Subject: Foldable camera drone for next season

Hello,

We sell outdoor electronics under our own brand and have them made under contract. We want a foldable camera quadcopter for walkers and families who will not carry a hard case. It is a mid-priced product: cost matters, but it must not feel like a toy. We expect to sell 60,000 a year.

Folded, with its propellers on, it must fit a bag pocket of 190 x 165 x 85 mm. Take-off mass is 550 g at most. One charge should give 0.43 hours of hover, just under 26 minutes. Full lift must be at least 1.8 times the weight, so that it copes with a breeze. It flies in dry weather from 0 to 40 °C.

The owner opens and folds it by hand, without tools, and it must stay open at full power. It will take off from short grass and paths, so the propellers need 30 mm of air below them. The camera must clear flat ground by 4 mm wherever it points.

We want 4K pictures, with the view steered by radio from level to straight down. Our buyers are not film makers and smoothing in the app is fine, but motor vibration must not spoil the picture. The drone should hold its place by satellite, and also close to the ground where satellites are poor. Control and picture should reach 400 m in the open.

The battery must come out by hand, refuse to go in the wrong way up, and pass the UN 38.3 transport tests. Owners break propellers, so a blade must be replaceable with a small screwdriver.

The factory is a general consumer-electronics contractor. It has a press shop, machining, plastics moulding, a toolroom, printing and plating, board assembly and hand assembly lines, and the usual suppliers of motors, cells, modules, springs, castings and fasteners.

Regards,
Product manager

---

**What the brief comes down to**

I design for 500 g, 4.9 N, which is 1.23 N per rotor in hover. Full thrust is set at 2.6 N per rotor: 4 x 2.6 / 4.9 = 2.1 times the weight. The hard conflict is between large rotors for hover time and a 190 x 165 mm pocket. Coordinates below are x to the drone's left, y to its tail and z up from the floor.

**1. Rotors of 186 mm, because hover time is bought with disc area**

- For a given lift, ideal hover power is inversely proportional to rotor diameter. With 186 mm rotors I budget 58 W. With 127 mm rotors the same craft needs about 58 x 186/127 = 85 W and hovers for 18 minutes.
- The rotors stand 204 mm apart lengthwise, which leaves 18 mm between discs. A 210 mm rotor would overlap its neighbour.

**2. Three cells, standing on edge**

- Three 2,500 mAh pouches give 11.1 x 2.5 = 27.8 Wh. With 90 % used, 25 / 58 = 0.43 h.
- Two cells save 49 g but hold only 18.5 Wh, good for about 20 minutes.
- Each cell is 7.6 x 80 x 35 mm. On edge they make a pack 28.9 mm wide, and the body between the head and the rear hinges is 38 mm wide. Laid flat, the same pack would fill those 38 mm and leave no room for shell and liner.
- Full thrust draws about 18 A. The cells allow 25 A (10 C) and the fuse is 25 A.

**3. Arms on two levels, so that they fold past each other**

- A rigid frame would be 248 + 186 = 434 mm across, so the arms must fold. The front pair swings 116° rearward and the rear pair 108° forward.
- On one level, a folded front arm would run into the rear hinge. The front arms therefore sit at z = 43 and the rear ones at 13.5. The front leg's clevis then passes 1.1 mm above the rear hinge cover.
- Rigid propellers would strike each other if turned across; turned lengthwise, they would reach 93 mm past each folded motor and make the parcel about 307 mm long. Each blade therefore swings on its own pivot, 8.5 mm from the rotor axis.
- The price is a fixed folding order: blades and legs, front arms, rear arms.

**4. A hinge that returns the rotor to the same place**

- A friction hinge can stop anywhere and slackens with wear. I use a two-lobed acetal cam under a coil spring. The arm's notches for it lie 4° past moulded stops, so the spring holds the arm against the stop.
- The spring has 1.1 mm wire, 5.9 mm mean diameter and 4 coils, about 18 N/mm. Squeezed 2.8 mm it gives about 50 N.
- Thrust tries to tip the arm off its seat: 2.6 x 111 = 289 N mm, less about 40 for the weight of arm and motor, asks 250 about the hinge axis. The arm really tips on an edge just under 7 mm behind the axis, where the wires' gap interrupts the thrust ring. That adds 2.6 x 7 = 18, less 3 for weight, so about 265. The spring's 50 N on the same lever holds about 335, and a spring 10 % weak still holds 300. Wire of 1 mm in the same coil would give only 34 N and hold about 230, and the arm would lift.
- Against folding, the cam's 45° flanks at a mean radius of 4 mm hold 50 x 4 = 200 N mm before friction. The motor's torque is 33. To fold the arm by hand, the cam must climb another 0.9 mm, where the spring gives 66 N: 66 x 4 / 111 = 2.4 N on the pod, or about 5 with friction.
- The arm turns on a 4.4 mm stainless sleeve with a 1.1 mm wall. One screw through the sleeve draws the shells together without pinching the arm. The wires pass round the sleeve and leave under the barrel.

**5. Motors and blades**

| | Needed | Available |
|---|---|---|
| Torque in hover | 0.016 N m | 0.023 rated |
| Torque at full thrust | 0.033 N m | 0.044 peak |
| Current at full thrust | 5.4 A | 7 A peak |

- The motor is a bought 1507 outrunner, driven direct, with its shaft in two 2 x 5 x 2.5 mm ball bearings. Full thrust exceeds the continuous rating, so it is for bursts only.
- At 9,600 rpm (1,005 rad/s) a 2.2 g blade centred 42 mm out pulls 0.0022 x 0.042 x 1,005² = 93 N. A post held only at its foot would take this in bending. The clamp bar therefore receives the post's tip as well and ties the two posts together.
- Two clamp screws release the blades.

**6. A tilting camera on soft mounts, not a gimbal**

- A stabilised gimbal would add perhaps 40 g. Power rises to 58 x 1.08^1.5 = 65 W and hover drops to 23 minutes. The brief accepts smoothing in the app.
- A 2 g servo inside the housing tilts it. Even 12 g at 10 mm is only 0.0012 N m against 0.017 rated.
- Four silicone dampers of 0.4 N/mm carry about 12 g: √(1,600 / 0.012) / 2π = 58 Hz. Hover is 110 Hz, so about 40 % of the shake passes.
- The hood's edge sweeps 15.7 mm from an axis 20.8 mm above the floor, which leaves 5.1 mm.

**7. Heat, radio and wires**

- The main board, 30 x 97.5 mm, lies under the battery and carries all four speed controllers. This keeps electronics out of the pods.
- The video module makes 1.8 W under a 60 mm wide aluminium spreader, behind 36 nose holes and nine chin slots. The belly cover is slotted too.
- The satellite module sits under the plastic canopy, patch upward. The flow camera looks through the belly cover and serves near the ground.
- Each front arm hides a strip antenna, one for control and one for video, away from the board.
- Three phase wires and two lamp wires run through each arm to solder joints on the board.

**8. Materials and processes at 60,000 a year**

- At one shot a minute, 60,000 shells take 1,000 machine hours, so moulds pay for every plastic piece. In return the shapes need draft, even walls of 1.1 to 1.3 mm and few slides.
- Lower shell, top shell and canopy: PC-ABS, for toughness.
- Arms, arm covers, legs, hubs, clamp bars and blades: PA6-GF30, for stiffness.
- Bay liner, belly cover and camera housing: ABS. Lamp and charge lenses: PC. Feet: compression-moulded rubber.
- Cams, tilt hubs and latches: acetal, because they slide.
- Battery case: PC-ABS V0, ultrasonically welded.
- Motor caps and lens ring: chrome-plated ABS.
- Hinge sleeves are turned from tube, springs are coiled, and the heat spreader is stamped.
- Bought: motors, servo, cells, camera, radio and satellite modules, connectors, dampers, pins, balls and screws.

**Assembly**

1. Screw the motor and cap to each arm. Pin each leg into its cover with a spring and two greased balls, add lamp and antenna, and close the arm.
2. Build the camera, hang it in its bracket and mount it on the dampers.
3. Fit the main board, video module and spreader to the lower shell.
4. Seat arms and sleeves. Solder the wires through the belly windows and fix them with hot melt.
5. Fit the bay liner with its battery socket and solder the socket's two leads from below. Then drop in cams and springs.
6. Solder the cells to their board and weld the case.
7. Lower the top shell, then the canopy. The long hinge screws go first and pull each shell down against its springs.
8. Fit the belly cover, feet, hubs and blades, then slide the pack in.

**Service**

The pack slides out at the tail once both latches are squeezed. Four screws open the belly cover, which gives access to the flow camera and the solder joints.

**Check against the brief**

| Target | Verdict |
|---|---|
| Folded 190 x 165 x 85 mm | Met: about 168 x 146 x 74 mm with blades |
| 550 g | 500 g by estimate, 50 g under; weigh the first build to confirm |
| 0.43 h hover | Not shown: 25 / 58 = 0.43 h has no margin, and 58 W is a budget. Fly to measure it; if the power is higher, the craft needs less mass or larger cells |
| Lift 1.8 times weight | Met by calculation: 2.1, in bursts |
| Dry, 0 to 40 °C | To be tested, the main board first; its temperature at 40 °C and the cells' output at 0 °C are still to be worked out |
| Opens and folds by hand | Met; the effort, estimated at 5 N on the pod, is to be tested |
| Stays open at full power | Against turning, met by calculation: 200 against 33 N mm. Against tipping, 335 against 265, to be tested with the weakest springs |
| 30 mm under propellers | Met: 34 mm at the rear, the lower pair |
| Camera clears ground by 4 mm | Met: 5.1 mm |
| 4K, level to straight down | Met for resolution and tilt; near level, the front propellers enter the upper corners of the 120° view. This stays open: it needs a narrower lens, or the buyer's answer on a cropped picture |
| No vibration in the picture | To be tested; if the 40 % that passes shows, the dampers must be softer |
| Position hold, 400 m reach | To be tested |
| Battery by hand, one way up | Met: only its lower edges are chamfered, to match the liner |
| UN 38.3 | To be tested |
| Blade change with a screwdriver | Met: two cross-head screws free both blades of a rotor |
| 60,000 a year | The plastic pieces are all moulded, which suits it; mould cavities, total machine hours and assembly time are not worked out yet |
| Middle price | Not costed; parts, moulds and labour must be priced before release |

**Trade-offs I accept, and one open point**

- The hinge has about 26 % in hand against tipping, and 13 % with a spring 10 % weak. The price is a pod that takes about 5 N to fold, where 1 mm wire would ask about 3. If a barrel still lifts, the shell above stops it after 0.2 mm, with the rotor about 2 mm high.
- The camera is damped, not stabilised.
- The speed controllers have no current sensor. They detect a blocked rotor only by its missing back EMF. If a locked-rotor test shows that they cut off too late, the board needs a sensor.
- The vents leave the craft unsealed against rain.
- Still open: blade-root stress at full speed must be calculated, and needs a spin and fatigue test before release.

design.py (build123d, millimetres) builds the pieces and their assembly, and ends with product, the parts list, where each made piece names the folder of its shop programs. Its other words: bodies: what moves as one, the first standing still; joins: how the copies of a body hold; joints: a tree, each at 0 in the pose drawn; after: joints that move first; holds_by: the pair that keeps a setting, or hand, or load; stops: copies that meet at the end of a range; followers: pushed along until they touch; springs: their two ends; cables: drawn only; order: each copy with the way it comes from, and how far; show: about six seconds of the product at work; comes_out: pulls right out; in_place: wound, tied or threaded where it sits; yearly: how many are made in a year; spec: the ratings, loads, sizes and flows of such a product; aside: pushed off its place meanwhile; drives: what moves each axis; tools: tool points with their payload; balances: it walks, flies, swims or balances. Part 1 of 3:

FILE: design.py
"""Folding camera quadcopter. x: to its left, y: to its tail, z: up from the floor."""
import functools
import math

from build123d import *


ADD, CUT, KEEP = Mode.ADD, Mode.SUBTRACT, Mode.INTERSECT
SIDES = (1, -1)
WALL, ARM_WALL, DRAFT = 1.2, 1.3, 0.6
# 1.7 mm thread-forming screws: pilot, clearance, counterbore, boss
PILOT, CLEAR, BORE, BOSS = 1.35, 1.9, 3.6, 3.8

# Body
BELLY, TAIL, SEAM = 9.5, 60, -7
HEAD_FLOOR, HEAD_RIM, SILL = 39.6, 56.5, 42.5
HEAD = [(0, -93.8), (11, -93.3), (21, -91.6), (27.5, -88), (31.5, -81.5), (33.6, -71), (35, -59), (35.3, -47), (32.6, -36), (27, -22), (20.8, SEAM)]
SHOULDER = [(0, -86.3), (10.5, -86), (20, -84.8), (26, -82), (29.6, -77), (31.6, -69), (32.8, -58), (32.8, -47), (30, -36), (25, -22), (19.8, SEAM)]
BROW = [(0, -72), (6, -71.8), (11.5, -71), (15.5, -69.3), (18, -66.3), (19.3, -62), (20, -55), (19.6, -46), (17.5, -36), (15, -22), (13, SEAM)]
SHOULDER_Z, BROW_Z, CANOPY_DROP = 61.5, 68.5, 1
CANOPY_TAILS = -19  # from here back they are solid, and lean on the spine
CROWN_Y, CROWN_Z, CROWN_R, CROWN_ACROSS = -3, 71.3, 480, 200
SPINE_TOP = [(0, -59.2), (16.5, -58.4), (19.4, -55), (18.8, -34), (21.3, -17), (18.5, SEAM), (18.2, 10), (15.7, TAIL - 0.6)]
SPINE_FOOT = [(0, -59.9), (16.8, -59.1), (20.1, -55.3), (19.5, -34), (22, -17), (19.2, SEAM), (19, 10), (19, TAIL)]
SPINE_Z, SPINE_EDGE, SKIRT = 72, 1.8, 57.5
KEEL_FOOT, KEEL_TOP = [(16.7, -79.3), (18.7, SEAM)], [(16.9, -85.8), (19.1, SEAM)]
TUB_HALF, DECK = 17.5, 25.2
BAY_END, BAY_HALF, BAY_WALL_TOP = -57.5, 15.7, 24  # the camera's bay, with room for it to sway on its dampers
CHIN_VENT, CHIN_VENTS = (1.6, 5), [((k - 4) * 3.2, -87.3) for k in range(9)]  # cooling air for the video module
NOSE_HOLE, NOSE_PITCH, NOSE_ROWS = 1.5, 4.6, ((52.2, 10), (50, 9), (47.9, 8), (45.7, 9))
LOWER_LUG = [(16.8, 31.5), (35.5, 39.5), (37.6, 42), (37.6, 55.5), (34.8, 59.8), (16.8, 59.8)]
UPPER_LUG = [(16, 33), (35.8, 39.3), (38, 42), (38, 55), (34.8, 59.8), (16, 59.8)]
LUG_TOP, LUG_EDGE = 30.4, 2.2
KEY_SLOT, RAIL_TOP = (26, 31.4), 37
LATCH_Z, LATCH_WINDOW, LATCH_WINDOW_H = 44.5, (51.5, 57), 2.9
FEET = [(16.35, -66.5), (20.7, 42.5)]
FOOT, FOOT_TONGUE = (3.8, 16, 7), (1.2, 10, 4)


def pairs(*places):
    return [(s * x, y) for x, y in places for s in SIDES]


# Screw places and inner levels
CANOPY_SCREWS, CANOPY_JOINT = pairs((23, -82.5), (27.5, -65.5)), 55
SPINE_SCREWS, SPINE_EAR = pairs((15, -62.5)), 52
LUG_SCREWS = pairs((19.9, 56.3))
BOARD_SCREWS, BOARD_Z, BOARD_T, BOARD = pairs((11.8, -26), (11.8, 13)), 16, 1, (-15, 15, -55, 42.5)
BOARD_PEGS, PEG = [(12.5, 18), (-12.8, -14.2)], 1.5
HATCH, HATCH_SCREWS, FLOW_Y, FLOW_Z = (-15, 15, -55, 48), pairs((11, -36.5), (11, 29.5)), 15, 13
HATCH_WINDOWS = [(-13.5, 13.5, -52.5, -42), (-8, 8, -21, 39), (-13.5, 13.5, 35, 45.5)]  # the outer two lie under the solder joints of the leads
FLOW_SCREWS = [(0, FLOW_Y - 6.5), (0, FLOW_Y + 6.5)]
GROMMETS, GROMMET_HOLE, GROMMET_POST = pairs((8.5, -77.5), (8.5, -64.5)), 7.4, HEAD_FLOOR + WALL + 0.7
VIDEO_Y, VIDEO_Z, VIDEO_SHIELD, VIDEO_SCREWS, GAP_PAD = -77, 45, 2.7, pairs((15.5, -77)), 1.5
SPREADER, SPREADER_T = [(19, -15.5), (19, -4.5), (30, -4.5), (30, 4.5), (23.5, 4.5), (21, 9)], 0.8  # half its outline, from between its screws
SPREADER_Z, SPREADER_SCREWS = 48.8, pairs((21.5, -74))
GPS_Y, GPS_Z, GPS_SCREWS = -72, 56, pairs((12.3, -72))
SOCKET_SCREWS, SOCKET_EAR = pairs((10.8, -43)), 31
# Where the leads meet the main board, on the left side: rows for the front and rear arm, phases, lamp wires; battery; sockets
LEAD_ROWS, PHASE_X, LAMP_X, LAMP_STAGGER = (-47.2, 39.5), [8.2 + 3.7 * k for k in (1, 0, -1)], [8.2 + 1.85 * k for k in (1, -1)], 1.6
LAMP_ROWS = (LEAD_ROWS[0] - LAMP_STAGGER, LEAD_ROWS[1] + LAMP_STAGGER)
POWER_PAD, GPS_PLUG, VIDEO_PLUG, SERVO_PLUG, FLOW_PLUG, AERIAL_PLUG = (1.7, LEAD_ROWS[0]), (9, -52.2), (-9.6, -52.2), (-0.8, -52.2), (6, 14.5), (-11.5, -19)

# Arms. The left one: pivot, underside, length to the rotor, heading when open, fold, half widths at root and pod, top chamfer, cover screws, blades when stowed,
# the stops in the shell, open and folded (from and to along the arm, depth), and the side of the motor whose two screws also hold the foot
FRONT = dict(x=27, y=-48, z=43, length=111, open=-30.5, fold=116, root=6.6, half=8.2, edge=1.2, screws=(18, 56, 96), stow=(96, -90), stops=((8, 15, 2.6), (26, 34, 3.6)), foot=-1)
REAR = dict(x=29, y=48.5, z=13.5, length=108, open=28.2, fold=-108, root=5.2, half=5.3, edge=1.8, screws=(18, 84), stow=(73, -108), stops=((2, 11, 4.4), (9.4, 12.4, 9.5)), foot=1)
ARM_H, ROOT_H, STEP, TAPER_END = 14, 11.5, (22, 43), 50
ROOT_END, ROOT_WALL, STOP_H, FOOT_HEAD = 11.5, 3, 3, 1.8
BARREL, POD, POD_H, POD_RECESS, POD_FLOOR, POD_WINDOW = 14.8, 22, 15, 2.8, 4.2, (5, 8.8, 50)
CAP_R, CAP_SCREW, CAP_TAB, LAMP_BACK, ANTENNA_U = POD / 2 - 0.15, 15, (17.6, 4.4, 1.3), 39, 37
LAMP_BOARD, LAMP_Z, LAMP_PEGS, LAMP_PEG_HOLE, LAMP_WIRES = (16, 6.4, 0.8), 3.6, pairs((6.2, 0)), 1.5, [(-3.6, 1.7), (-3.6, -1.7)]
# Hinge: sleeve, its depth in the shell and the collar round it, depth of the screw's head, wire passage, cam track, spring seat
SLEEVE, SLEEVE_WALL, SLEEVE_L, SLEEVE_EDGE, SLEEVE_SEAT, COLLAR = 4.4, 1.1, 9, 0.2, 1, (6.4, 0.8)
HINGE_HEAD, PASSAGE, TRACK, SPRING_SEAT = 2.3, 2.8, 5.2, 15.4
TROUGH, TROUGH_DEPTH = 11.8, 2.2  # in the shell, inside the thrust ring: the wires leave under the barrel
CAM_D, CAM_H, CAM_FLOOR, LOBE, LOBE_TIP, PRELOAD = 9.6, 8.6, 1.2, 1.2, 1, 4  # the notches lie PRELOAD degrees past the stops
CAM_EARS = (2.4, 13.2, 2)
CAM_REST = CAM_D / 2 * math.sin(math.radians(PRELOAD))
HINGE_SPRING = dict(wire=1.1, outer=7, active_coils=4, free_length=11.5, fitted_length=SPRING_SEAT - TRACK - CAM_REST - CAM_FLOOR)
# Leg: pivot beyond the rotor axis and under the arm; detent of two balls on one spring
LEG_U, LEG_Z, LEG_T, LEG_W, CLEVIS_L, CLEVIS_H, PAD_T = 3.9, -3.8, 6.9, 11, 26, 11.5, 1.3
LEG_L, TOE, TOE_U, STEM, STEM_L = FRONT["z"] + LEG_Z - PAD_T, (5.8, 8.6), 0.15, (2.4, 3.2), 3
BALL, BALL_AT, CLEVIS_GAP, CHEEK, GROOVE = 2.5, (0.9, -5.6), 5.7, 1.85, 0.45
BALL_V = CLEVIS_GAP + GROOVE - BALL / 2
LEG_SPRING = dict(wire=0.45, outer=2.4, active_coils=9, free_length=9, fitted_length=2 * BALL_V - BALL)
PIN_L, PIN_HOLE, PIN_BORE, STUB_U = 15, 1.95, 2.2, -8.5

# Motor 1507: four M2 on a 9 mm circle
MOTOR_D, MOTOR_H, MOTOR_PCD, SHAFT, HUB_SCREW = 18.5, 15.2, 9, 2, 4.4
HUB_D, HUB_T, HUB_PAD, POST_D, POST_TOP, PIVOT, CLAMP_T = 14.2, 3, 5.7, 4, 8.5, 8.5, 1.9
POST_ROOT, SPIGOT = 0.3, 0.8  # each post has a fillet, and enters the clamp, which ties it to the other one
EYE_D, EYE_T, CLAMP_W = 8.4, 2.6, 7.4
# Blade stations from the pivot: radius, leading edge and its height, trailing edge and its height, thickness
BLADE = [(1.6, 3.6, -0.2, -3.6, -0.2, 2.2), (5.5, 4.3, -0.1, -4.2, -0.8, 2.4), (9, 5.6, 0.4, -8, -3.2, 2.2), (13, 6.5, 0.7, -12.3, -5.2, 1.9), (17, 7, 0.8, -14, -5.8, 1.8),
         (22, 7.3, 0.8, -13.9, -5.8, 1.7), (29, 7.4, 0.6, -12.7, -5.3, 1.6), (38, 7.3, 0.5, -11, -4.4, 1.5), (48, 6.8, 0.5, -9.2, -3.3, 1.4), (58, 6.1, 0.5, -7.6, -2.3, 1.3),
         (67, 5.3, 0.5, -6.3, -1.4, 1.2), (74, 4.5, 0.5, -5.3, -0.7, 1.1), (79, 3.6, 0.5, -4.5, -0.3, 1.1), (82, 2.5, 0.5, -3.8, -0.1, 1), (83.7, 1.2, 0.4, -3, 0, 1), (84.5, -0.3, 0.3, -2, 0.1, 1)]
# Its section, from the nose: shares of the chord and of the thickness. It thins to the least wall that fills, and is bevelled from there to its trailing edge
SECTION, BLADE_WALL, BLADE_BEVEL, BLADE_EDGE = [(0, 0), (0.03, 0.46), (0.12, 0.82), (0.33, 1)], 0.85, 0.9, 0.3
BLADE_SHANK = 13  # inside this radius the trailing edge thickens, so that the neck meets the eye as a full bar
CAMBER, BLADE_SWING = 0.04, (-117, 126)

# Camera, about its tilt axis: half width, bottom, top, front, back
TILT_Y, TILT_Z = -70.5, 20.8
CAM_HALF, CAM_LOW, CAM_HIGH, CAM_FRONT, CAM_BACK = 13, -9.7, 15.8, 11, -5.3
CAM_BEVEL = (2.6, 0.7)  # along the back's top edge, which swings under the bracket: length, depth
CAMERA_SCREWS, JOURNAL, HUB_KEY, HUB_GRIP = [(10.1, 13.2), (-10.1, -6.7)], 5.2, (7.5, 6), 0.04
BRACKET_TOP, BRACKET_HALF = 38.4, 14.6
LEAD_WINDOW = (-7.4, 5.5, -8.3, -5.2)  # passes the flat lead and the servo's plug; tilting down swings it toward their sockets
SERVO_HALF, SENSOR_BACK, CAMERA_PAD = 4.1, 4.8, 1  # the pad is squeezed between servo and camera module

# Battery
PACK, PACK_HALF, PACK_WALL, PACK_DRAFT = (-40.1, TAIL, 26.45, 64.75), 14.45, 1.1, 0.55
PACK_Z, PACK_KEY, PACK_PLAY, ROOF_RIBS = (PACK[2] + PACK[3]) / 2, 2.6, 0.3, 9  # only the lower edges are chamfered, so it goes in one way up
TONGUE, DIRECTOR, MELT = (0.5, 0.5), (0.34, 0.3), 0.1  # the weld's tongue and the energy director on it: width, height; room for the melt
CELL, CELL_FRONT, CELL_PAD, CELL_PAD_Y = (7.6, 80, 35), -30.3, (2, 60, 20), 17  # foam between the cells lets them swell by 8 %
CELL_PITCH = PACK_HALF - PACK_WALL - CELL[0] / 2
TAB, TAB_Z, TAB_SLOT = (0.2, 4.8, 5), 8, (1, 6)  # each cell has one flat tab above its middle and one below
TABS = [(k * CELL_PITCH, s * TAB_Z) for k, s in ((1, -1), (1, 1), (0, 1), (0, -1), (-1, -1), (-1, 1))]  # from the pack's plus to its minus
PLUG_Z, PLUG_L, PLUG_PINS, PLUG_HOLE = 30.6, 6, [2 * k for k in (3, 2, 1, -1, -2, -3)], 1.1
PACK_BOARD, PACK_BOARD_Y, THERMISTOR_Y = (26.4, 35), PACK[0] + PLUG_L + 1, -22
GAUGE_BOARD, GAUGE_BOARD_Y, GAUGE_BOARD_Z, BUTTON_Z, GAUGE_Z = (26.4, 14), 52.6, 56, 53.5, 59.8
FLAT_LEAD, FLAT_LEAD_Z = [(k - 2.5) * 1.25 for k in range(6)], 61.7  # from board to board, over the middle cell
THERMISTOR_WIRES = [(CELL[0] / 2 + 0.3, TAB_Z + 0.8 * s) for s in SIDES]
GAUGE_LAMPS = [(k - 1.5) * 3.4 for k in range(4)]
SWITCH_H, BUTTON_GAP, BUTTON_STROKE, BUTTON_RESERVE = 1.5, 0.35, 0.6, 0.3  # ribs stop the button after the reserve
LATCH_Y, LATCH_GAP, LATCH_POCKET, LATCH_TAB = 55, 1.8, 12, (7, 9)
LATCH_SPRING = dict(wire=0.4, outer=3, active_coils=22, free_length=29, fitted_length=2 * LATCH_POCKET)

POSE = [(FRONT, 1, 0, -1, 59, (54.7, 260.2)), (FRONT, -1, 15, 1, 141, (138, 309.4)), (REAR, 1, 0, 1, 116.5, (126, 317.3)), (REAR, -1, 0, -1, 41, (24, 231.6))]
TILT = 12


# ---------------------------------------------------------------- outlines and drafted features

def rect(x0, x1, y0, y1):
    return [(x0, y0), (x1, y0), (x1, y1), (x0, y1)]


def centred(w, h, x=0, y=0):
    return rect(x - w / 2, x + w / 2, y - h / 2, y + h / 2)


def flipped(points, s):
    return [(s * x, y) for x, y in points]


def both(half):
    """The whole outline from its half at +x."""
    return [(-x, y) for x, y in half[::-1] if x] + list(half)


def turned(points, angle, at=(0, 0)):
    c, s = math.cos(math.radians(angle)), math.sin(math.radians(angle))
    return [(at[0] + c * x - s * y, at[1] + s * x + c * y) for x, y in points]


def sector(a, b, r):
    return [(0, 0), *(turned([(r, 0)], a + (b - a) * k / 3)[0] for k in range(4))]


def inset(points, d):
    """The polygon moved inward by d, with mitred corners."""
    way = math.copysign(1, sum(a[0] * b[1] - a[1] * b[0] for a, b in zip(points, points[1:] + points[:1])))
    out = []
    for a, b, c in zip(points[-1:] + points[:-1], points, points[1:] + points[:1]):
        m, n = (Vector(p[1] - q[1], q[0] - p[0]).normalized() * way for p, q in ((a, b), (b, c)))
        out.append(tuple(Vector(*b) + (m + n) * (d / (1 + m.dot(n))))[:2])
    return out


def outline(points, z, r=0, plane=Plane.XY):
    face = Face(Wire.make_polygon([(x, y, z) for x, y in points]))
    return plane * (face.fillet_2d(r, face.vertices()) if r else face)


def pad(points, z0, z1, mode=ADD, r=0, draft=DRAFT, plane=Plane.XY):
    """Extrudes the outline from z0 to z1; it narrows by the draft on the way."""
    d = abs(z1 - z0) * math.tan(math.radians(draft))
    loft([outline(points, z0, r, plane), outline(inset(points, d), z1, r and max(r - d, 0.1), plane)], ruled=True, mode=mode)


def rounds(places, d, z0, z1, mode=ADD, draft=DRAFT, plane=Plane.XY):
    """Bosses or cored holes, d across at z0 and narrowing by the draft toward z1."""
    h = abs(z1 - z0)
    seats = [Plane(plane.from_local_coords((x, y, z0)), plane.x_dir, plane.z_dir * (z1 - z0)) for x, y in places]
    add([Solid.make_cone(d / 2, d / 2 - h * math.tan(math.radians(draft)), h, p) if draft else Solid.make_cylinder(d / 2, h, p) for p in seats], mode=mode)


def holes(places, d, z0, z1, plane=Plane.XY):
    rounds(places, d, z0, z1, CUT, 0, plane)


def pilots(places, mouth, end, d=PILOT, plane=Plane.XY):
    """Cored holes for thread-forming screws, d across 2 mm in from the mouth."""
    rounds(places, d + 4 * math.tan(math.radians(DRAFT)), mouth, end, CUT, plane=plane)


def spun(profile, mode=ADD):
    """Revolves a profile of (radius, z) about z."""
    revolve(outline(profile, 0, plane=Plane.XZ), Axis.Z, mode=mode)


O = [(0, 0)]


def head_ring(half, d, z, end=SEAM):
    """A level section of the head: a spline round the nose, moved inward by d."""
    points = [Vector(x, y, z) for x, y in both(half)]
    ways = [(points[min(k + 1, len(points) - 1)] - points[max(k - 1, 0)]).normalized() for k in range(len(points))]
    points = [p + Vector(-t.Y, t.X) * d for p, t in zip(points, ways)]
    points[0].Y = points[-1].Y = end
    rim = [Vector(x, y) for x, y in both(HEAD)]
    run = [sum((b - a).length for a, b in zip(rim[:k], rim[1:])) for k in range(len(rim))]
    return Face(Wire([Edge.make_spline(points, parameters=run), Edge.make_line(points[-1], points[0])]))


@functools.cache
def crown(drop):
    """All that lies under the back's doubly curved top, lowered by drop."""
    top, r = CROWN_R - drop, CROWN_ACROSS - drop
    edge = top - r + math.sqrt(r * r - 45 * 45)
    with BuildPart() as p:
        with BuildSketch(Plane.XZ.rotated((14, 0, 0))):
            with BuildLine():
                ThreePointArc((-45, edge), (0, top), (45, edge))
                Polyline((45, edge), (45, top - 90), (-45, top - 90), (-45, edge))
            make_face()
        revolve(axis=Axis((0, 0, 0), (-1, 0, 0)), revolution_arc=28)
    return Pos(0, CROWN_Y, CROWN_Z - CROWN_R) * p.part


def half_width(arm, u):
    return arm["root"] + (arm["half"] - arm["root"]) * min(u / TAPER_END, 1)


def arm_plan(arm, d, start, end):
    half = [(u, half_width(arm, u) - d) for u in (start, TAPER_END, end)]
    return [(u, -v) for u, v in half] + half[::-1]


def hand(arm):
    return 1 if arm["fold"] > 0 else -1


def pivots(arm):
    return pairs((arm["x"], arm["y"]))


# ---------------------------------------------------------------- shells

def hinge_seats(arm, floor, under, within):
    """The lower halves of two hinges: thrust rings, the wires' troughs, seats for sleeve and screw, and a stop at each end of the fold"""
    z, at = arm["z"], pivots(arm)
    with BuildPart(mode=Mode.PRIVATE) as stops:
        for heading, way, (u0, u1, deep) in zip((arm["open"], arm["open"] + arm["fold"]), (-hand(arm), hand(arm)), arm["stops"]):
            stop = [(u, way * (half_width(arm, u) + v)) for u, v in ((u0, 0), (u1, 0), (u1, deep), (u0, deep))]
            for s in SIDES:
                pad(flipped(turned(stop, heading, (arm["x"], arm["y"])), s), floor - 0.2, z + STOP_H)
        rounds(at, BARREL + 0.6, floor - 0.2, z + STOP_H, CUT, -DRAFT)
        add(within, mode=KEEP)
    add(stops.part)
    rounds(at, BARREL - 0.4, floor - 0.2, z)
    rounds(at, TROUGH + 0.6, under, z - 4)
    rounds(at, TROUGH, z, z - TROUGH_DEPTH, CUT, 0)
    outlet = [(arm["x"] + x, arm["y"] + hand(arm) * y) for x, y in ((-0.3, 3.1), (-0.9, 7.4), (-14, 6.4), (-14, 3.1))]
    for s in SIDES:
        pad(flipped(outlet, s), z, z - TROUGH_DEPTH, CUT, draft=0)
    rounds(at, COLLAR[0], z - TROUGH_DEPTH, z + COLLAR[1])
    rounds(at, 4.4, z - 4, z - HINGE_HEAD, CUT)
    holes(at, 2.2, z - HINGE_HEAD, z)
    holes(at, SLEEVE + 0.12, z - SLEEVE_SEAT, z + COLLAR[1])  # the screw clamps the sleeve


def hinge_pockets(arm, top, roof):
    """The upper halves of two hinges: a keyed pocket for the cam with a flared mouth, ribs for the spring, a boss for the screw"""
    z, at = arm["z"] + ROOT_H + 0.2, pivots(arm)
    rounds(at, CAM_D + 2.4, z, top, draft=-DRAFT)
    for x, y in at:
        pad(centred(CAM_EARS[0] + 2.2, CAM_EARS[1] + 2.4, x, y), z, top, draft=-DRAFT)
    rounds(at, CAM_D + 0.4, z, top, CUT)
    rounds(at, CAM_D + 1.2, z, z + 0.8, CUT, 35)
    for x, y in at:
        pad(centred(CAM_EARS[0] + 0.2, CAM_EARS[1] + 0.4, x, y), z, top, CUT)
        pad(centred(CAM_EARS[0] + 1.2, CAM_EARS[1] + 1.2, x, y), z, z + 0.8, CUT, draft=35)
        for a in (45, -45):
            pad(turned(centred(CAM_D + 1.2, 1), a, (x, y)), arm["z"] + SPRING_SEAT, top, draft=-DRAFT)
    rounds(at, SLEEVE, arm["z"] - SLEEVE_SEAT + SLEEVE_L, top, draft=-DRAFT)
    pilots(at, arm["z"] - SLEEVE_SEAT + SLEEVE_L, roof, 1.6)


def keel(d, z0, z1, front=None, back=SEAM):
    """Level sections of the body under the head, d inside its skin."""
    out = []
    for z in (z0, z1):
        t = (z - BELLY) / (HEAD_FLOOR - BELLY)
        (x0, y0), (x1, y1) = [(a[0] + (b[0] - a[0]) * t - d, a[1] + (b[1] - a[1]) * t) for a, b in zip(KEEL_FOOT, KEEL_TOP)]
        ends = (front - 0.3 * t if front else y0, back + (z - DECK) / 100)
        out.append(outline(both([(x0 + (x1 - x0) * (y - y0) / (y1 - y0), y) for y in ends]), z))
    return out


def arm_window(s):
    jamb = turned([(u, -half_width(FRONT, u) - 0.4) for u in (4, 25)], FRONT["open"], (FRONT["x"], FRONT["y"]))
    return flipped([*jamb, (50, -60), (50, 0), (17, 0), (17, -50)], s)


def behind_head():
    """From the side, all that lies over the deck and behind the head."""
    return [(SEAM, DECK), (100, DECK), (100, 70), (SEAM - 0.45, 70)]


def lead_way():
    return rect(-13, 13, BAY_END - 2, BAY_END + 3)


def nose_holes():
    return [((k - (n - 1) / 2) * NOSE_PITCH, z) for z, n in NOSE_ROWS for k in range(n)]


def head_mid_wall():
    return [head_ring(HEAD, d, z) for d, z in ((2.1, HEAD_FLOOR + WALL / 2), (1, 42.2), (WALL / 2, HEAD_RIM))]


@functools.cache
def make_lower_shell():
    floor, lug = HEAD_FLOOR + WALL, REAR["z"] - 0.2
    with BuildPart() as in_head:
        loft(head_mid_wall(), ruled=True)
    with BuildPart() as on_lugs:
        for s in SIDES:
            pad(flipped(inset(LOWER_LUG, 0.25), s), lug - 0.2, DECK)
    with BuildPart() as p:
        loft(keel(0, BELLY, HEAD_FLOOR + 0.4), ruled=True)
        pad(rect(-BAY_HALF, BAY_HALF, -90, BAY_END), BELLY, floor, CUT)  # leaves a cheek on each side of the camera
        loft([head_ring(HEAD, 1.8, HEAD_FLOOR), head_ring(HEAD, 0.4, 42), head_ring(HEAD, 0, HEAD_RIM)], ruled=True)
        pad(rect(-TUB_HALF, TUB_HALF, SEAM - 1, TAIL), DECK, BELLY)
        for s in SIDES:
            pad(flipped(LOWER_LUG, s), lug, BELLY, draft=2)
            pad(flipped(rect(TUB_HALF - 0.8, TUB_HALF + 0.16, LOWER_LUG[0][1] + 0.5, LOWER_LUG[-1][1]), s), lug, DECK)  # the wall leans in above the lug
        loft([head_ring(HEAD, 2.5, floor, SEAM + 1), head_ring(HEAD, 1.6, 42.3, SEAM + 1), head_ring(HEAD, WALL, HEAD_RIM + 0.5, SEAM + 1)], ruled=True, mode=CUT)
        loft(keel(WALL, BELLY + WALL, floor + 0.2, BAY_END + WALL, SEAM - WALL - 0.4), ruled=True, mode=CUT)
        pad(rect(WALL - TUB_HALF + 0.1, TUB_HALF - WALL - 0.1, SEAM - 3, TAIL - WALL - 0.1), BELLY + WALL, floor + 0.2, CUT, draft=-DRAFT)
        pad(lead_way(), floor + 0.2, BAY_WALL_TOP, CUT)  # way for the camera's leads
        pad(behind_head(), -40, 40, CUT, draft=0, plane=Plane.YZ)
        holes(nose_holes(), NOSE_HOLE, 88, 96, Plane.XZ)
        for s in SIDES:
            pad(arm_window(s), HEAD_RIM + 1, SILL, CUT)
            pad(flipped(rect(15, 18, REAR["y"] - 6.8, REAR["y"] - 2.7), s), DECK + 1, REAR["z"] - TROUGH_DEPTH, CUT)  # way for the rear arms' wires
            for pocket in ([(21.5, 35.2), (30.5, 39), (30.5, 40), (21.5, 40)], rect(23.5, 33.5, 55.8, 58.5)):
                pad(flipped(pocket, s), BELLY, lug - WALL, CUT)
        hinge_seats(REAR, lug, lug - WALL, on_lugs.part)
        hinge_seats(FRONT, floor, HEAD_FLOOR, in_head.part)
        # Bosses, pegs for the main board, hatch, grommet holes, vents and tongues for the feet
        rounds(CANOPY_SCREWS, 6.1, floor, CANOPY_JOINT + 1)
        rounds(CANOPY_SCREWS, BOSS, CANOPY_JOINT + 1, CANOPY_JOINT, CUT, 3)
        rounds(CANOPY_SCREWS, BORE + 0.3, HEAD_FLOOR, CANOPY_JOINT - WALL, CUT)
        holes(CANOPY_SCREWS, CLEAR, CANOPY_JOINT - 2, CANOPY_JOINT)
        rounds(LUG_SCREWS, BORE, BELLY, lug - WALL, CUT)
        holes(LUG_SCREWS, CLEAR, BELLY, lug)
        for places, foot, top, deep in ((BOARD_SCREWS, BELLY + WALL, BOARD_Z, 5), (VIDEO_SCREWS, floor, VIDEO_Z, 4.5), (SPREADER_SCREWS, floor, SPREADER_Z, 6), (SPINE_SCREWS, floor, SPINE_EAR, 7)):
            rounds(places, BOSS, foot, top)
            pilots(places, top, top - deep)
        rounds(BOARD_PEGS, PEG + 1.2, BELLY + WALL, BOARD_Z)
        rounds(BOARD_PEGS, PEG, BOARD_Z, BOARD_Z + BOARD_T + 0.5, draft=4)
        rounds(HATCH_SCREWS, BOSS, BELLY + WALL, BELLY + 5)
        pilots(HATCH_SCREWS, BELLY, BELLY + 5)
        for window in HATCH_WINDOWS:
            pad(rect(*window), BELLY + WALL, BELLY, CUT, r=2)
        holes(GROMMETS, GROMMET_HOLE, HEAD_FLOOR, floor)
        for x, y in CHIN_VENTS:
            pad(centred(*CHIN_VENT, x, y), floor, HEAD_FLOOR, CUT, r=0.6)
        for x, y in pairs(*FEET):
            pad(centred(*FOOT_TONGUE[:2], x, y), BELLY, BELLY - FOOT_TONGUE[2])
    return p.part


def spine_sections(d, past=0):
    """The top shell's plan at its foot and at its top, d inside the skin; past carries it on beyond the tail."""
    on = lambda a, b: (b[0] + (b[0] - a[0]) * (past + d) / (b[1] - a[1]), b[1] + past + d)
    return [outline(inset(both([*half[:-1], on(*half[-2:])]), d), z) for half, z in ((SPINE_FOOT, BELLY), (SPINE_TOP, SPINE_Z))]


@functools.cache
def spine(d, past=0, edge=0):
    with BuildPart() as p:
        loft(spine_sections(d, past), ruled=True)
        add(crown(d), mode=KEEP)
        if edge:
            fillet([e for e in p.faces().sort_by(Axis.Z)[-1].edges() if e.center().Y < TAIL - 2], edge)
    return p.part


def lug_sections(s, d):
    """Level sections of the cover over a rear hinge, d inside its skin."""
    levels = ((0, DECK), (0.1, LUG_TOP - LUG_EDGE - d * 0.6), (LUG_EDGE - d * 0.4, LUG_TOP - d))
    return [outline(flipped([(x if q[0] > 20 else q[0] + 2 * d + k / 10, y) for (x, y), q in zip(inset(UPPER_LUG, d + k), UPPER_LUG)], s), z) for k, z in levels]


def spine_hem():
    """From the side, all that lies under the top shell's lower edge."""
    return [(-100, -20), (100, -20), (100, DECK), (KEY_SLOT[1] + 0.12, DECK), (KEY_SLOT[1], RAIL_TOP), (KEY_SLOT[0] + 0.1, RAIL_TOP), (KEY_SLOT[0] - 0.2, BELLY),
            (SEAM + 0.55, BELLY), (SEAM + 0.05, SKIRT), (-51, SKIRT), (-57.1, SPINE_EAR), (-100, SPINE_EAR)]


def latch_window():
    return centred(LATCH_WINDOW[1] - LATCH_WINDOW[0], LATCH_WINDOW_H, sum(LATCH_WINDOW) / 2, LATCH_Z)


@functools.cache
def make_top_shell():
    with BuildPart() as inner:
        hinge_pockets(REAR, LUG_TOP - WALL + 0.2, LUG_TOP - WALL)
        rounds(LUG_SCREWS, BOSS - 0.2, REAR["z"] - 0.2, LUG_TOP - WALL + 0.1, draft=-DRAFT)
        pilots(LUG_SCREWS, REAR["z"] - 0.2, REAR["z"] + 8)
    with BuildPart() as ribs:  # hold the battery down, and lead it in at the tail
        under = PACK[3] + PACK_PLAY
        for s in SIDES:
            pad(centred(0.95, TAIL - 2 - PACK[0], s * ROOF_RIBS, (TAIL - 2 + PACK[0]) / 2), under, SPINE_Z, draft=-DRAFT)
        pad([(TAIL - 6, under), (TAIL, under), (TAIL, under + 1.5)], -20, 20, CUT, draft=0, plane=Plane.YZ)
        add(spine(WALL / 2), mode=KEEP)
    with BuildPart() as p:
        add(spine(0, 0, SPINE_EDGE))
        for s in SIDES:
            loft(lug_sections(s, 0), ruled=True)
        add(spine(WALL, 1), mode=CUT)
        for s in SIDES:
            loft(lug_sections(s, WALL), ruled=True, mode=CUT)
        # The tongue's skirt, the openings for the rear hinges, and the slots for the liner's keys
        pad(spine_hem(), -45, 45, CUT, draft=0, plane=Plane.YZ)
        pad(latch_window(), -30, 30, CUT, r=0.6, draft=0, plane=Plane.YZ)
        add([inner.part, ribs.part])
        for x, y in SPINE_SCREWS:  # ears under the canopy
            pad(rect(x - 2.6, x + 2.6, y - 2.6, y + 4.2), SPINE_EAR, SPINE_EAR + WALL, r=0.8)
        holes(SPINE_SCREWS, CLEAR, SPINE_EAR, SPINE_EAR + WALL)
    return p.part


@functools.cache
def dome(d):
    """The canopy's form, d inside its skin."""
    with BuildPart() as p:
        loft([head_ring(half, d, z - d * 0.65, SEAM + d) for half, z in ((HEAD, HEAD_RIM), (SHOULDER, SHOULDER_Z), (BROW, BROW_Z))])
        add(crown(CANOPY_DROP + d), mode=KEEP)
    return p.part


def spine_opening():
    """A seam's width outside the spine; at the tail it closes in on it."""
    x = SPINE_TOP[5][0] - 0.45
    return inset(both([*SPINE_TOP[:5], (x, SEAM), (x, 0)]), -0.55)


@functools.cache
def make_canopy():
    with BuildPart() as inner:
        hinge_pockets(FRONT, BROW_Z, SHOULDER_Z + 3)
        rounds(CANOPY_SCREWS, BOSS - 0.2, CANOPY_JOINT, BROW_Z, draft=-DRAFT)
        pilots(CANOPY_SCREWS[:2], CANOPY_JOINT, CANOPY_JOINT + 5.6)
        pilots(CANOPY_SCREWS[2:], CANOPY_JOINT, CANOPY_JOINT + 7.6)
        rounds(GPS_SCREWS, BOSS - 0.2, GPS_Z + 1, BROW_Z, draft=-DRAFT)
        pilots(GPS_SCREWS, GPS_Z + 1, GPS_Z + 8)
        add(Solid.make_box(90, 110, 30, Plane((-45, -100, HEAD_RIM + 1))).cut(dome(WALL / 2)), mode=CUT)
    with BuildPart() as hollow:
        add(dome(WALL))
        pad(rect(-40, 40, CANOPY_TAILS, 0), HEAD_RIM - 2, CROWN_Z, CUT, draft=-DRAFT)
    with BuildPart() as p:
        add(dome(0))
        add(hollow.part, mode=CUT)
        pad(spine_opening(), HEAD_RIM, CROWN_Z, CUT)
        pad(rect(-40, 40, SEAM - 2, 0), HEAD_RIM - 1, CROWN_Z, CUT, draft=0)
        add(inner.part)
    return p.part


@functools.cache
def make_bay_liner():
    """The battery's floor, guides, key and front stops; its legs clamp the main board"""
    floor, half = DECK + WALL, PACK_HALF + 1.7
    with BuildPart() as p:
        pad(rect(-half, half, -46, TAIL), DECK, floor)
        for s in SIDES:
            pad(flipped(rect(half - 1.4, half - 0.02, -41, SEAM), s), floor, 54, draft=0.55)
            pad(flipped(rect(half - 1.4, half - 0.02, SEAM - 1, TAIL - 0.02), s), floor, RAIL_TOP, draft=0.55)
            pad(flipped(rect(half - 0.5, 18.7, KEY_SLOT[0] + 0.2, KEY_SLOT[1] - 0.2), s), DECK, RAIL_TOP - 0.2, draft=1)
            pad(flipped(rect(TUB_HALF + 0.05, 18.7, KEY_SLOT[0] + 0.2, KEY_SLOT[1] - 0.2), s), DECK, BELLY + 0.5, draft=0.55)
            key = PACK_HALF - PACK_KEY + PACK_PLAY
            pad(flipped([(key, floor), (half - 1, floor), (half - 1, floor + half - 1 - key)], s), 0.1 - TAIL, 8 - TAIL, draft=0, plane=Plane.XZ)
            pad(flipped(rect(8.4, half - 0.1, PACK[0] - 1.9, PACK[0] + 0.05), s), floor, SOCKET_EAR - 0.1)
            pad(flipped(rect(13, half - 0.1, PACK[0] - 4, PACK[0] + 0.04), s), floor, RAIL_TOP - 1)
        rounds(BOARD_SCREWS, 5.7, DECK, BOARD_Z + BOARD_T)
        rounds(BOARD_SCREWS, BORE + 0.1, floor, BOARD_Z + BOARD_T + WALL, CUT)
        holes(BOARD_SCREWS, CLEAR, BOARD_Z, DECK)
        rounds(SOCKET_SCREWS, BOSS, floor, SOCKET_EAR)
        pilots(SOCKET_SCREWS, SOCKET_EAR, DECK + 1)
        for y in (-12, 5, 22):
            pad(centred(16, 12, 0, y), floor, DECK, CUT, r=2)
    return p.part


@functools.cache
def make_belly_cover():
    """Vented hatch that carries the flow camera"""
    with BuildPart() as p:
        pad(rect(*HATCH), BELLY, BELLY - WALL, r=2.5, draft=15)
        with BuildSketch(Plane.XY.offset(BELLY)):
            with Locations((0, -8)), GridLocations(3, 0, 5, 1):
                SlotOverall(22, 1.5, rotation=90)
        extrude(amount=-WALL, mode=CUT)
        rounds(FLOW_SCREWS, BOSS - 0.2, BELLY, FLOW_Z)
        holes(FLOW_SCREWS, PILOT, BELLY - WALL, FLOW_Z)
        holes([(0, FLOW_Y)], 5.2, BELLY - WALL, BELLY)
        holes(HATCH_SCREWS, CLEAR, BELLY - WALL, BELLY)
    return p.part


def make_belly_foot():
    w, l, h = FOOT
    with BuildPart() as p:
        loft([outline(centred(w, l), 0, 0.8), outline(centred(w - 0.6, l - 4), -h, 0.8)], ruled=True)
        pad(centred(FOOT_TONGUE[0] - 0.2, FOOT_TONGUE[1] - 0.2), 0, -FOOT_TONGUE[2] - 0.2, CUT)
    return p.part


# ---------------------------------------------------------------- arms, about the hinge axis, x along the arm

def arm_form(arm, d, start):
    """The arm's beam, d inside its skin: a chamfered bar that steps down along a diagonal toward its root."""
    e, end = arm["edge"], arm["length"] - 3
    with BuildPart() as p:
        loft([outline(arm_plan(arm, d + k, start + k * 0.5, end), z) for k, z in ((0, 0), (0.2, ARM_H - e - d * 0.42), (0.2 + e - d * 0.58, ARM_H - d))], ruled=True)
        a, b = Vector(STEP[0], -hand(arm) * arm["half"]), Vector(STEP[1], hand(arm) * arm["half"])
        ramp = Plane(a, x_dir=(b - a).normalized().cross(Vector(0, 0, hand(arm))), z_dir=(a - b) * hand(arm))
        pad([(-60, ROOT_H - d), (d * 0.4, ROOT_H - d), (3.5 + d * 0.4, ARM_H + 0.5 - d), (3.5, 20), (-60, 20)], -80, 80, CUT, draft=0, plane=ramp)
    return p.part


def lobe(z, deep):
    return [(-LOBE_TIP / 2, z - deep), (LOBE_TIP / 2, z - deep), (LOBE_TIP / 2 + deep, z), (-LOBE_TIP / 2 - deep, z)]


def motor_screws(x=0):
    return [turned([(MOTOR_PCD / 2, 0)], 45 + 90 * k, (x, 0))[0] for k in range(4)]


def screw_pair(side, x=0):
    return [place for place in motor_screws(x) if (place[0] - x) * side > 0]


def wire_way(arm):
    return rect(arm["length"] - POD / 2 - 1.4, arm["length"] - 8, -2.2, 2.2)


def arm_body(arm):
    f, length = hand(arm), arm["length"]
    pod = [(length, 0)]
    with BuildPart() as notches:
        for heading in (arm["open"] - PRELOAD * f, arm["open"] + arm["fold"] + PRELOAD * f):
            pad(lobe(TRACK + 0.5, LOBE + 0.5), -6, 6, draft=0, plane=Plane.YZ.rotated((0, 0, 90 - heading)))
        rounds(O, CAM_D + 0.2, 0, ROOT_H, KEEP, 0)
        holes(O, SLEEVE + 1.8, 0, ROOT_H)
    with BuildPart() as p:
        add(arm_form(arm, 0, 0))
        rounds(O, BARREL, 0, ROOT_H)
        rounds(pod, POD, 0, POD_H)
        add(arm_form(arm, ARM_WALL, ROOT_END).cut(Solid.make_cone(POD / 2 - 0.35, POD / 2 - 0.1, 20, Plane((length, 0, POD_RECESS)))), mode=CUT)
        # Root: two thick cheeks and a cross rib take the stops' thrust
        gap = arm["root"] - ROOT_WALL
        for start, end, top in ((3, 7, PASSAGE), (6.3, ROOT_END - 1.8, ROOT_H - ARM_WALL), (7, ROOT_END + 1, PASSAGE + 1.8)):
            pad(rect(start, end, -gap, gap), 0, top, CUT)
        # Barrel: cup for the cam with its notches, and under it the wires' passage between the hub and the thrust ring
        rounds(O, CAM_D + 0.2, TRACK, ROOT_H, CUT, -DRAFT)
        add(notches.part, mode=CUT)
        rounds(O, TROUGH + 0.2, 0, PASSAGE, CUT)
        rounds(O, COLLAR[0], PASSAGE, COLLAR[1] + 0.2)
        holes(O, SLEEVE + 0.15, 0, TRACK)
        # Pod: the motor's well, its air window, and the recess for the cover
        rounds(pod, MOTOR_D + 1, POD_FLOOR, POD_H, CUT, -DRAFT)
        rounds(pod, POD - 2.6, 0, POD_RECESS, CUT)
        pad(turned(sector(-POD_WINDOW[2], POD_WINDOW[2], 14), 0, pod[0]), POD_WINDOW[0], POD_H + 1, CUT, draft=-DRAFT)
        pad(wire_way(arm), POD_FLOOR, POD_H + 1, CUT, draft=-DRAFT)
        holes(motor_screws(length), 2.2, 0, POD_FLOOR)
        holes(pod, 4.2, 0, POD_FLOOR)
        # Bosses for cover and cap, and the rib that holds the lamp board down
        roof = lambda u: (ROOT_H if u < STEP[0] else ARM_H) - ARM_WALL + 0.2
        for u in arm["screws"]:
            rounds([(u, 0)], BOSS - 0.4, 2.5, roof(u), draft=-DRAFT)
            pilots([(u, 0)], 2.5, 7.6 if u == length - CAP_SCREW else roof(u) - 0.3)
        if length - CAP_SCREW not in arm["screws"]:
            rounds([(length - CAP_SCREW, 0)], BOSS - 0.4, 8.2, roof(length), draft=-DRAFT)
        pilots([(length - CAP_SCREW, 0)], ARM_H, 9.3)
        pad(centred(4, 1.1, length - LAMP_BACK, 0), LAMP_Z + LAMP_BOARD[2] + 0.05, roof(length), draft=-DRAFT)
    return p.part


@functools.cache
def make_front_arm_left():
    return arm_body(FRONT)


@functools.cache
def make_rear_arm_left():
    return arm_body(REAR)


def mirrored(piece, plane=Plane.XZ):
    with BuildPart() as p:
        add(piece)
        mirror(about=plane, mode=Mode.REPLACE)
    return p.part


def make_front_arm_right():
    return mirrored(make_front_arm_left())


def make_rear_arm_right():
    return mirrored(make_rear_arm_left())


def cover_plate(arm):
    """The plate that closes an arm from below, with cups for its screws and the lamp's window"""
    screws, foot = [(u, 0) for u in arm["screws"]], screw_pair(arm["foot"], arm["length"])
    pad(arm_plan(arm, ARM_WALL + 0.1, ROOT_END + 0.3, arm["length"]), 0, 1.1)
    rounds([(arm["length"], 0)], POD - 2.8, 0, 1.1)
    rounds(screws, 5.5, 1.1, 2.5)
    rounds(screws, BORE - 0.1, 0, 1.5, CUT)
    holes(screws, CLEAR, 0, 2.5)
    rounds(foot, 6.6, 1.1, POD_RECESS)
    rounds(foot, 4.3, 0, FOOT_HEAD, CUT)
    holes(foot, 2.2, 0, POD_RECESS)
    pad(centred(6.2, 3.4, arm["length"] - LAMP_BACK, 0), 0, 1.1, CUT, r=1, draft=0)


@functools.cache
def make_front_arm_cover():
    u = FRONT["length"] + LEG_U
    with BuildPart() as p:
        pad(centred(60, 2 * (CLEVIS_GAP + CHEEK), u), 0, -CLEVIS_H)
        pad(centred(62, 2 * CLEVIS_GAP - 0.18, u), 0, -CLEVIS_H, CUT, draft=-DRAFT)
        pad([(u - CLEVIS_L - 1.5, 5), (u - CLEVIS_L, -CLEVIS_H), (u + LEG_T / 2, -CLEVIS_H), (u + LEG_T / 2 + 0.4, 5)], -9, 9, KEEP, r=3, draft=0, plane=Plane.XZ)
        cover_plate(FRONT)
        pad(rect(u + 1.7, u + 3.9, -5, 5), 1.1, POD_RECESS)  # passes the heel's thrust on to the pod's floor
        pad(centred(1.2, 5, u - 15, 0), 0, LEG_Z + 3.2)  # the folded leg rests on it
        standing, folded = ([(u + a, s * (BALL_V - 0.02)) for s in SIDES] for a in BALL_AT)
        rounds(folded, BALL, LEG_Z + 1.5, -CLEVIS_H, CUT, -DRAFT)  # grooves for the balls; the flare leads them in
        rounds(standing, BALL, LEG_Z + BALL_AT[1] + 2, -CLEVIS_H, CUT, -DRAFT)
        rounds(standing, BALL + 1.4, -CLEVIS_H, 1.3 - CLEVIS_H, CUT, 30)
        holes([(u, LEG_Z)], PIN_HOLE, -9, 9, Plane.XZ)
    return p.part


def stub_sections(d):
    """Level sections of a rear foot, d inside its skin; its outer corners are cut back for two screws"""
    u, low, out = REAR["length"] + STUB_U, PAD_T - REAR["z"], []
    for back, ahead, v, cut, z, r in ((10.3, 10.1, 5.2, 3.7, 0, 2), (10.2, 9.9, 5, 3.5, low + 4, 2.2), (7.5, 7.5, 4.4, 2, low + d, 2.4)):
        half = [(u - back, v), (u + ahead - cut, v), (u + ahead, v - cut)]
        out.append(outline(inset([(x, -y) for x, y in half] + half[::-1], d), z, r - d))
    return out


@functools.cache
def make_rear_arm_cover():
    u, low = REAR["length"] + STUB_U, PAD_T - REAR["z"]
    with BuildPart() as p:
        cover_plate(REAR)
        loft(stub_sections(0), ruled=True)
        loft(stub_sections(WALL), ruled=True, mode=CUT)
        extrude(stub_sections(WALL)[0], POD_RECESS, dir=(0, 0, 1), mode=CUT)
        pad(centred(STEM[1] + 1.8, STEM[0] + 1.8, u, 0), low + WALL, low + STEM_L, r=1.5)  # socket for the pad
        pad(centred(*STEM[::-1], u, 0), low, low + STEM_L, CUT, r=0.6, draft=0)
    return p.part


@functools.cache
def make_leg():
    """About its pin; a hollow taper between two ears."""
    heel = -LEG_Z - 0.03
    with BuildPart() as p:
        loft([outline(centred(LEG_T, LEG_W), 0, 1.2), outline(centred(LEG_T - 0.14, LEG_W - 0.2), -6, 1.3), outline(centred(*TOE, TOE_U), -LEG_L, 2)], ruled=True)
        with BuildPart(mode=ADD):  # the heel bears on the cover when the leg stands
            pad(centred(LEG_T, LEG_W), 0, heel, r=1.2)
            pad([(-LEG_T, 0.5), (-LEG_T / 2, 1.2), (0, heel), (-LEG_T, heel)], -LEG_W, LEG_W, CUT, draft=0, plane=Plane.XZ)
        loft([outline(centred(4.7, 5.5), heel, 0.6), outline(centred(4.4, 5.2), -6, 0.6), outline(centred(*STEM, TOE_U), -LEG_L, 0.6)], ruled=True, mode=CUT)
        holes(O, PIN_BORE, -LEG_W, LEG_W, Plane.XZ)
        holes([BALL_AT], BALL + 0.2, -LEG_W, LEG_W, Plane.XZ)  # bore for spring and balls
    return p.part


def make_foot_pad():
    with BuildPart() as p:
        pad(centred(TOE[0] + 0.2, TOE[1] + 0.2), 0, -PAD_T, r=2, draft=12)
        pad(centred(STEM[0] + 0.2, STEM[1] + 0.2), 0, STEM_L, r=0.6, draft=0)  # stem and barb
        pad(centred(STEM[0] + 0.6, STEM[1] + 0.6), STEM_L, STEM_L + 1.2, r=0.8, draft=20)
    return p.part


@functools.cache
def make_motor_cap():
    """On the rotor axis, with the arm's underside at z = 0."""
    r, (reach, half, t) = CAP_R, CAP_TAB
    with BuildPart() as skirt:
        spun([(r - 1.1, POD_H), (r - 1.05, POD_WINDOW[1]), (r - 0.07, POD_WINDOW[1]), (r, POD_H)])
        pad(sector(-POD_WINDOW[2] + 0.6, POD_WINDOW[2] - 0.6, 14), POD_H, POD_WINDOW[1], KEEP)
    with BuildPart() as p:
        spun([(r, POD_H), (r - 0.1, POD_H + 2), (8.2, POD_H + 5), (HUB_D / 2 + 0.5, POD_H + 5), (HUB_D / 2 + 0.5, POD_H + 3.9), (r - 1.15, POD_H + 1.5), (r - 1.1, POD_H)])
        add(skirt.part)
        pad(rect(-reach, -POD / 2 - 0.1, -half, half), ARM_H, ARM_H + t, r=1.2)
        pad(rect(-POD / 2 - 2.1, -r + 1, -3.2, 3.2), POD_H, POD_H + 1.6, draft=8)
        for s in SIDES:  # a rib on each side of the screw
            pad([(-CAP_SCREW - 1, POD_H), (-r + 1.2, POD_H), (-r + 1.2, POD_H + 1.8), (-POD / 2 - 1, POD_H + 1.8), (-CAP_SCREW - 1, POD_H + 0.5)], s * 2.9, s * 3.9, draft=0, plane=Plane.XZ)
        with BuildSketch(Plane.XY.offset(POD_H + 1)):
            for k in range(6):
                SlotArc(Edge.make_circle(9.1, start_angle=60 * k - 13, end_angle=60 * k + 13), 1)
        extrude(amount=5, mode=CUT)
        holes([(-CAP_SCREW, 0)], CLEAR, ARM_H, POD_H + 2)
    return p.part


def make_detent_cam():
    """A cup for the spring, with two lobes below and two ears above"""
    with BuildPart() as p:
        pad(lobe(0, LOBE), -CAM_D, CAM_D, draft=0, plane=Plane.XZ)
        rounds(O, CAM_D - 0.2, -LOBE, 0, KEEP, 0)
        holes(O, SLEEVE + 2.2, -LOBE, 0)
        rounds(O, CAM_D, CAM_H, 0)
        pad(centred(*CAM_EARS[:2]), CAM_H - CAM_EARS[2], CAM_H, draft=0)
        rounds(O, HINGE_SPRING["outer"] + 0.4, CAM_H, CAM_FLOOR, CUT)
        holes(O, SLEEVE + 0.3, 0, CAM_FLOOR)
    return p.part


def tube(outer, inner, length):
    with BuildPart() as p:
        with BuildSketch():
            Circle(outer / 2)
            Circle(inner / 2, mode=CUT)
        extrude(amount=length)
    return p.part


def coil(spring):
    return tube(spring["outer"], spring["outer"] - 2 * spring["wire"], spring["fitted_length"])


def make_hinge_sleeve():
    """The hinge's journal, and the spacer that its screw clamps; its thick wall spreads that load on the shells"""
    r = SLEEVE / 2
    with BuildPart() as p:
        spun([(r - SLEEVE_WALL, 0), (r - SLEEVE_EDGE, 0), (r, SLEEVE_EDGE), (r, SLEEVE_L), (r - SLEEVE_WALL, SLEEVE_L)])
    return p.part


def make_hinge_spring():
    return coil(HINGE_SPRING)


def make_leg_spring():
    return coil(LEG_SPRING)


def make_lamp_lens():
    """Fills the cover's window and carries the lamp board on two pegs"""
    with BuildPart() as p:
        pad(centred(*LAMP_BOARD[:2]), 1.1, 2.3, r=1)
        pad(centred(6, 3.2), 1.1, 0, r=0.9)
        for x, y in LAMP_PEGS:
            pad(centred(2.4, 5, x, y), 2.3, LAMP_Z)
        rounds(LAMP_PEGS, LAMP_PEG_HOLE - 0.1, LAMP_Z, LAMP_Z + 1.3)
    return p.part


def board(points, thickness, r, places=(), d=2):
    with BuildPart() as p:
        pad(points, 0, thickness, r=r, draft=0)
        if places:
            holes(places, d, 0, thickness)
    return p.part


def make_lamp_board():
    return board(centred(*LAMP_BOARD[:2]), LAMP_BOARD[2], 1, LAMP_PEGS, LAMP_PEG_HOLE)

# ---------------------------------------------------------------- propellers

@functools.cache
def make_prop_hub():
    ends, screws = pairs((PIVOT, 0)), [(0, HUB_SCREW), (0, -HUB_SCREW)]
    with BuildPart() as p:
        rounds(O, HUB_D, HUB_T, 0)
        pad(centred(2 * PIVOT, 2.8), HUB_T, HUB_PAD)
        rounds(ends, CLAMP_W - 0.6, HUB_T, HUB_PAD)
        rounds(O, 4.8, HUB_T, POST_TOP)
        rounds(ends, POST_D, HUB_PAD, POST_TOP + SPIGOT)
        fillet([e for e in p.edges().filter_by_position(Axis.Z, HUB_PAD, HUB_PAD).filter_by(GeomType.CIRCLE) if abs(e.radius - POST_D / 2) < 0.01], POST_ROOT)
        holes(ends, PILOT, HUB_T, POST_TOP + SPIGOT)
        holes(O, SHAFT + 0.1, 0, POST_TOP)
        holes(screws, 1.8, 0, HUB_T)
        holes(screws, 3.4, 1.6, HUB_T)
    return p.part


def make_prop_clamp():
    with BuildPart() as p:
        with BuildSketch():
            SlotCenterToCenter(2 * PIVOT, CLAMP_W)
        extrude(amount=CLAMP_T)
        chamfer(p.edges().group_by(Axis.Z)[-1], 0.4)
        holes(pairs((PIVOT, 0)), CLEAR, 0, CLAMP_T)
        holes(pairs((PIVOT, 0)), POST_D - 0.02, 0, SPIGOT)  # a push fit on the drafted posts
    return p.part


def camber_line(nose, tail, shares):
    return [nose + (tail - nose) * k + Vector(0, 0, (nose.Y - tail.Y) * CAMBER * 4 * k * (1 - k)) for k in shares]


def aerofoil(u, lead, lead_z, trail, trail_z, t):
    """A cambered section with a round nose, thickest a third of the way back, and a thin trailing edge."""
    knee = max(1 - BLADE_BEVEL / (lead - trail), 0.7)
    wall, edge = (thin + (t - thin) * max(1 - u / BLADE_SHANK, 0) for thin in (BLADE_WALL, BLADE_EDGE))
    rows = [*((k, t * share) for k, share in SECTION), ((SECTION[-1][0] + knee) / 2, 0.7 * t + 0.3 * wall), (knee, wall), (1, edge)]
    line, along = camber_line(Vector(u, lead, lead_z), Vector(u, trail, trail_z), [k for k, _ in rows]), [math.sqrt(k / knee) for k, _ in rows[:-1]]
    back, face = ([p + Vector(0, 0, s * thick / 2) for p, (_, thick) in zip(line, rows)] for s in SIDES)
    skin = Edge.make_spline(back[-2:0:-1] + face[:-1], parameters=[1 - a for a in along[:0:-1]] + [1 + a for a in along])
    return Face(Wire([skin, *Wire.make_polygon([face[-2], face[-1], back[-1], back[-2]], close=False).edges()]))


@functools.cache
def blade_form():
    with BuildPart() as p:
        loft([aerofoil(*row) for row in BLADE])
    return p.part


@functools.cache
def make_blade_ccw():
    with BuildPart() as p:
        add(blade_form())
        rounds(O, EYE_D, -EYE_T / 2, EYE_T / 2, draft=0)
        holes(O, POST_D + 0.2, -EYE_T, EYE_T)
        for s in SIDES:  # clears the post's fillet
            rounds(O, POST_D + 0.2 + 2 * POST_ROOT, s * EYE_T / 2, s * (EYE_T / 2 - POST_ROOT), CUT, 45)
    return p.part


def make_blade_cw():
    return mirrored(make_blade_ccw())


# ---------------------------------------------------------------- camera, about its tilt axis, looking along -y

AHEAD = Plane.XZ


def camera_rim():
    return rect(-CAM_HALF, CAM_HALF, CAM_LOW, CAM_HIGH)


def camera_half(depth):
    way, rim = math.copysign(1, depth), camera_rim()
    pad(rim, 0, depth, r=1.5, draft=1, plane=AHEAD)
    pad(inset(rim, WALL), 0, depth - way * WALL, CUT, r=0.5, draft=1, plane=AHEAD)
    rounds(CAMERA_SCREWS, BOSS - 0.1, 0, depth - way * 0.6, draft=-DRAFT, plane=AHEAD)
    holes(O, JOURNAL + 0.2, -CAM_HALF - 1, CAM_HALF + 1, Plane.YZ)


@functools.cache
def make_camera_front():
    with BuildPart() as p:
        camera_half(CAM_FRONT)
        pilots(CAMERA_SCREWS, 0, 8, plane=AHEAD)
        for s in SIDES:  # ribs that clock the camera module
            pad(flipped(rect(6.6, 7.6, -5, 5), s), 4.3, CAM_FRONT - WALL, draft=-DRAFT, plane=AHEAD)
        holes(O, 9.4, 0, CAM_FRONT, AHEAD)
    return p.part


@functools.cache
def make_camera_back():
    """Holds the servo in a nest of ribs"""
    with BuildPart() as p:
        camera_half(CAM_BACK)
        pad([(-CAM_BACK - CAM_BEVEL[0], CAM_HIGH), (-CAM_BACK, CAM_HIGH - CAM_BEVEL[1]), (-CAM_BACK, CAM_HIGH)], -CAM_HALF, CAM_HALF, CUT, draft=0, plane=Plane.YZ)
        holes(CAMERA_SCREWS, CLEAR, CAM_BACK, 0, AHEAD)
        for rib in (rect(-6, 5, LEAD_WINDOW[3], -4.1), rect(-6, 6, 12.1, 13.3), rect(-9.3, -8.1, -3, 3), rect(8.1, 9.3, 4.5, 9)):
            pad(rib, CAM_BACK + WALL, -1.2, plane=AHEAD)
        pad(rect(*LEAD_WINDOW), CAM_BACK + WALL, CAM_BACK, CUT, r=0.4, draft=1, plane=AHEAD)
    return p.part


def make_lens_hood():
    with BuildPart() as p:
        spun([(3.6, -WALL), (4.6, -WALL), (4.6, 0), (6, 0), (5.96, 1.6), (4.7, 1.6), (4.68, 4), (3.75, 4)])
    return p.part


def make_lens_ring():
    with BuildPart() as p:
        spun([(4.8, 0), (5.8, 0), (5.75, 0.9), (5.45, 1.3), (4.8, 1.3)])
    return p.part


@functools.cache
def make_tilt_bracket():
    """A yoke between the cheeks that hangs in four soft dampers"""
    under = BRACKET_TOP - WALL
    with BuildPart() as p:
        loft([outline(rect(-BRACKET_HALF, BRACKET_HALF, -83.5, -60), BRACKET_TOP), outline(rect(0.25 - BRACKET_HALF, BRACKET_HALF - 0.25, -78.5, -63), 14)], ruled=True)
        pad(rect(-CAM_HALF - 0.15, CAM_HALF + 0.15, -90, -55), under, 13, CUT, draft=-0.55)
        rounds(GROMMETS, BORE, BRACKET_TOP, GROMMET_POST)
        holes(GROMMETS, PILOT, under, HEAD_FLOOR + 3)
        pad(centred(*HUB_KEY, TILT_Y, TILT_Z), -16, 16, CUT, r=0.8, draft=0, plane=Plane.YZ)
    return p.part


def servo_flats(play):
    return centred(4, 2.2 + play)


def make_tilt_hub():
    """Pressed into the bracket; the camera turns on it, and it grips the flats of the servo's output without play"""
    with BuildPart() as socket:
        rounds(O, 3 - HUB_GRIP, -4, 2, draft=0)
        pad(servo_flats(-HUB_GRIP), -4, 2, KEEP, draft=0)
    with BuildPart() as p:
        pad(centred(HUB_KEY[0] + 0.09, HUB_KEY[1] + 0.09), 0, 1.65, r=0.85, draft=0)
        rounds(O, JOURNAL, 0, -3.6)
        add(socket.part, mode=CUT)
        rounds(O, 3.3, -3.6, -2.9, CUT, 45)
    return p.part


# ---------------------------------------------------------------- battery

def pack_form(s, d):
    """One side of the case, d inside its skin."""
    x, z, key = PACK_HALF - d, PACK[2] + d, PACK_KEY - 0.6 * d
    with BuildPart() as p:
        pad(inset(rect(*PACK), d), 0, s * x, r=2 - d, draft=PACK_DRAFT, plane=Plane.YZ)
        pad(flipped([(x - key - 1, z - 1), (x + 1, z - 1), (x + 1, z + key + 1)], s), -100, 100, CUT, draft=0, plane=AHEAD)
    return p.part
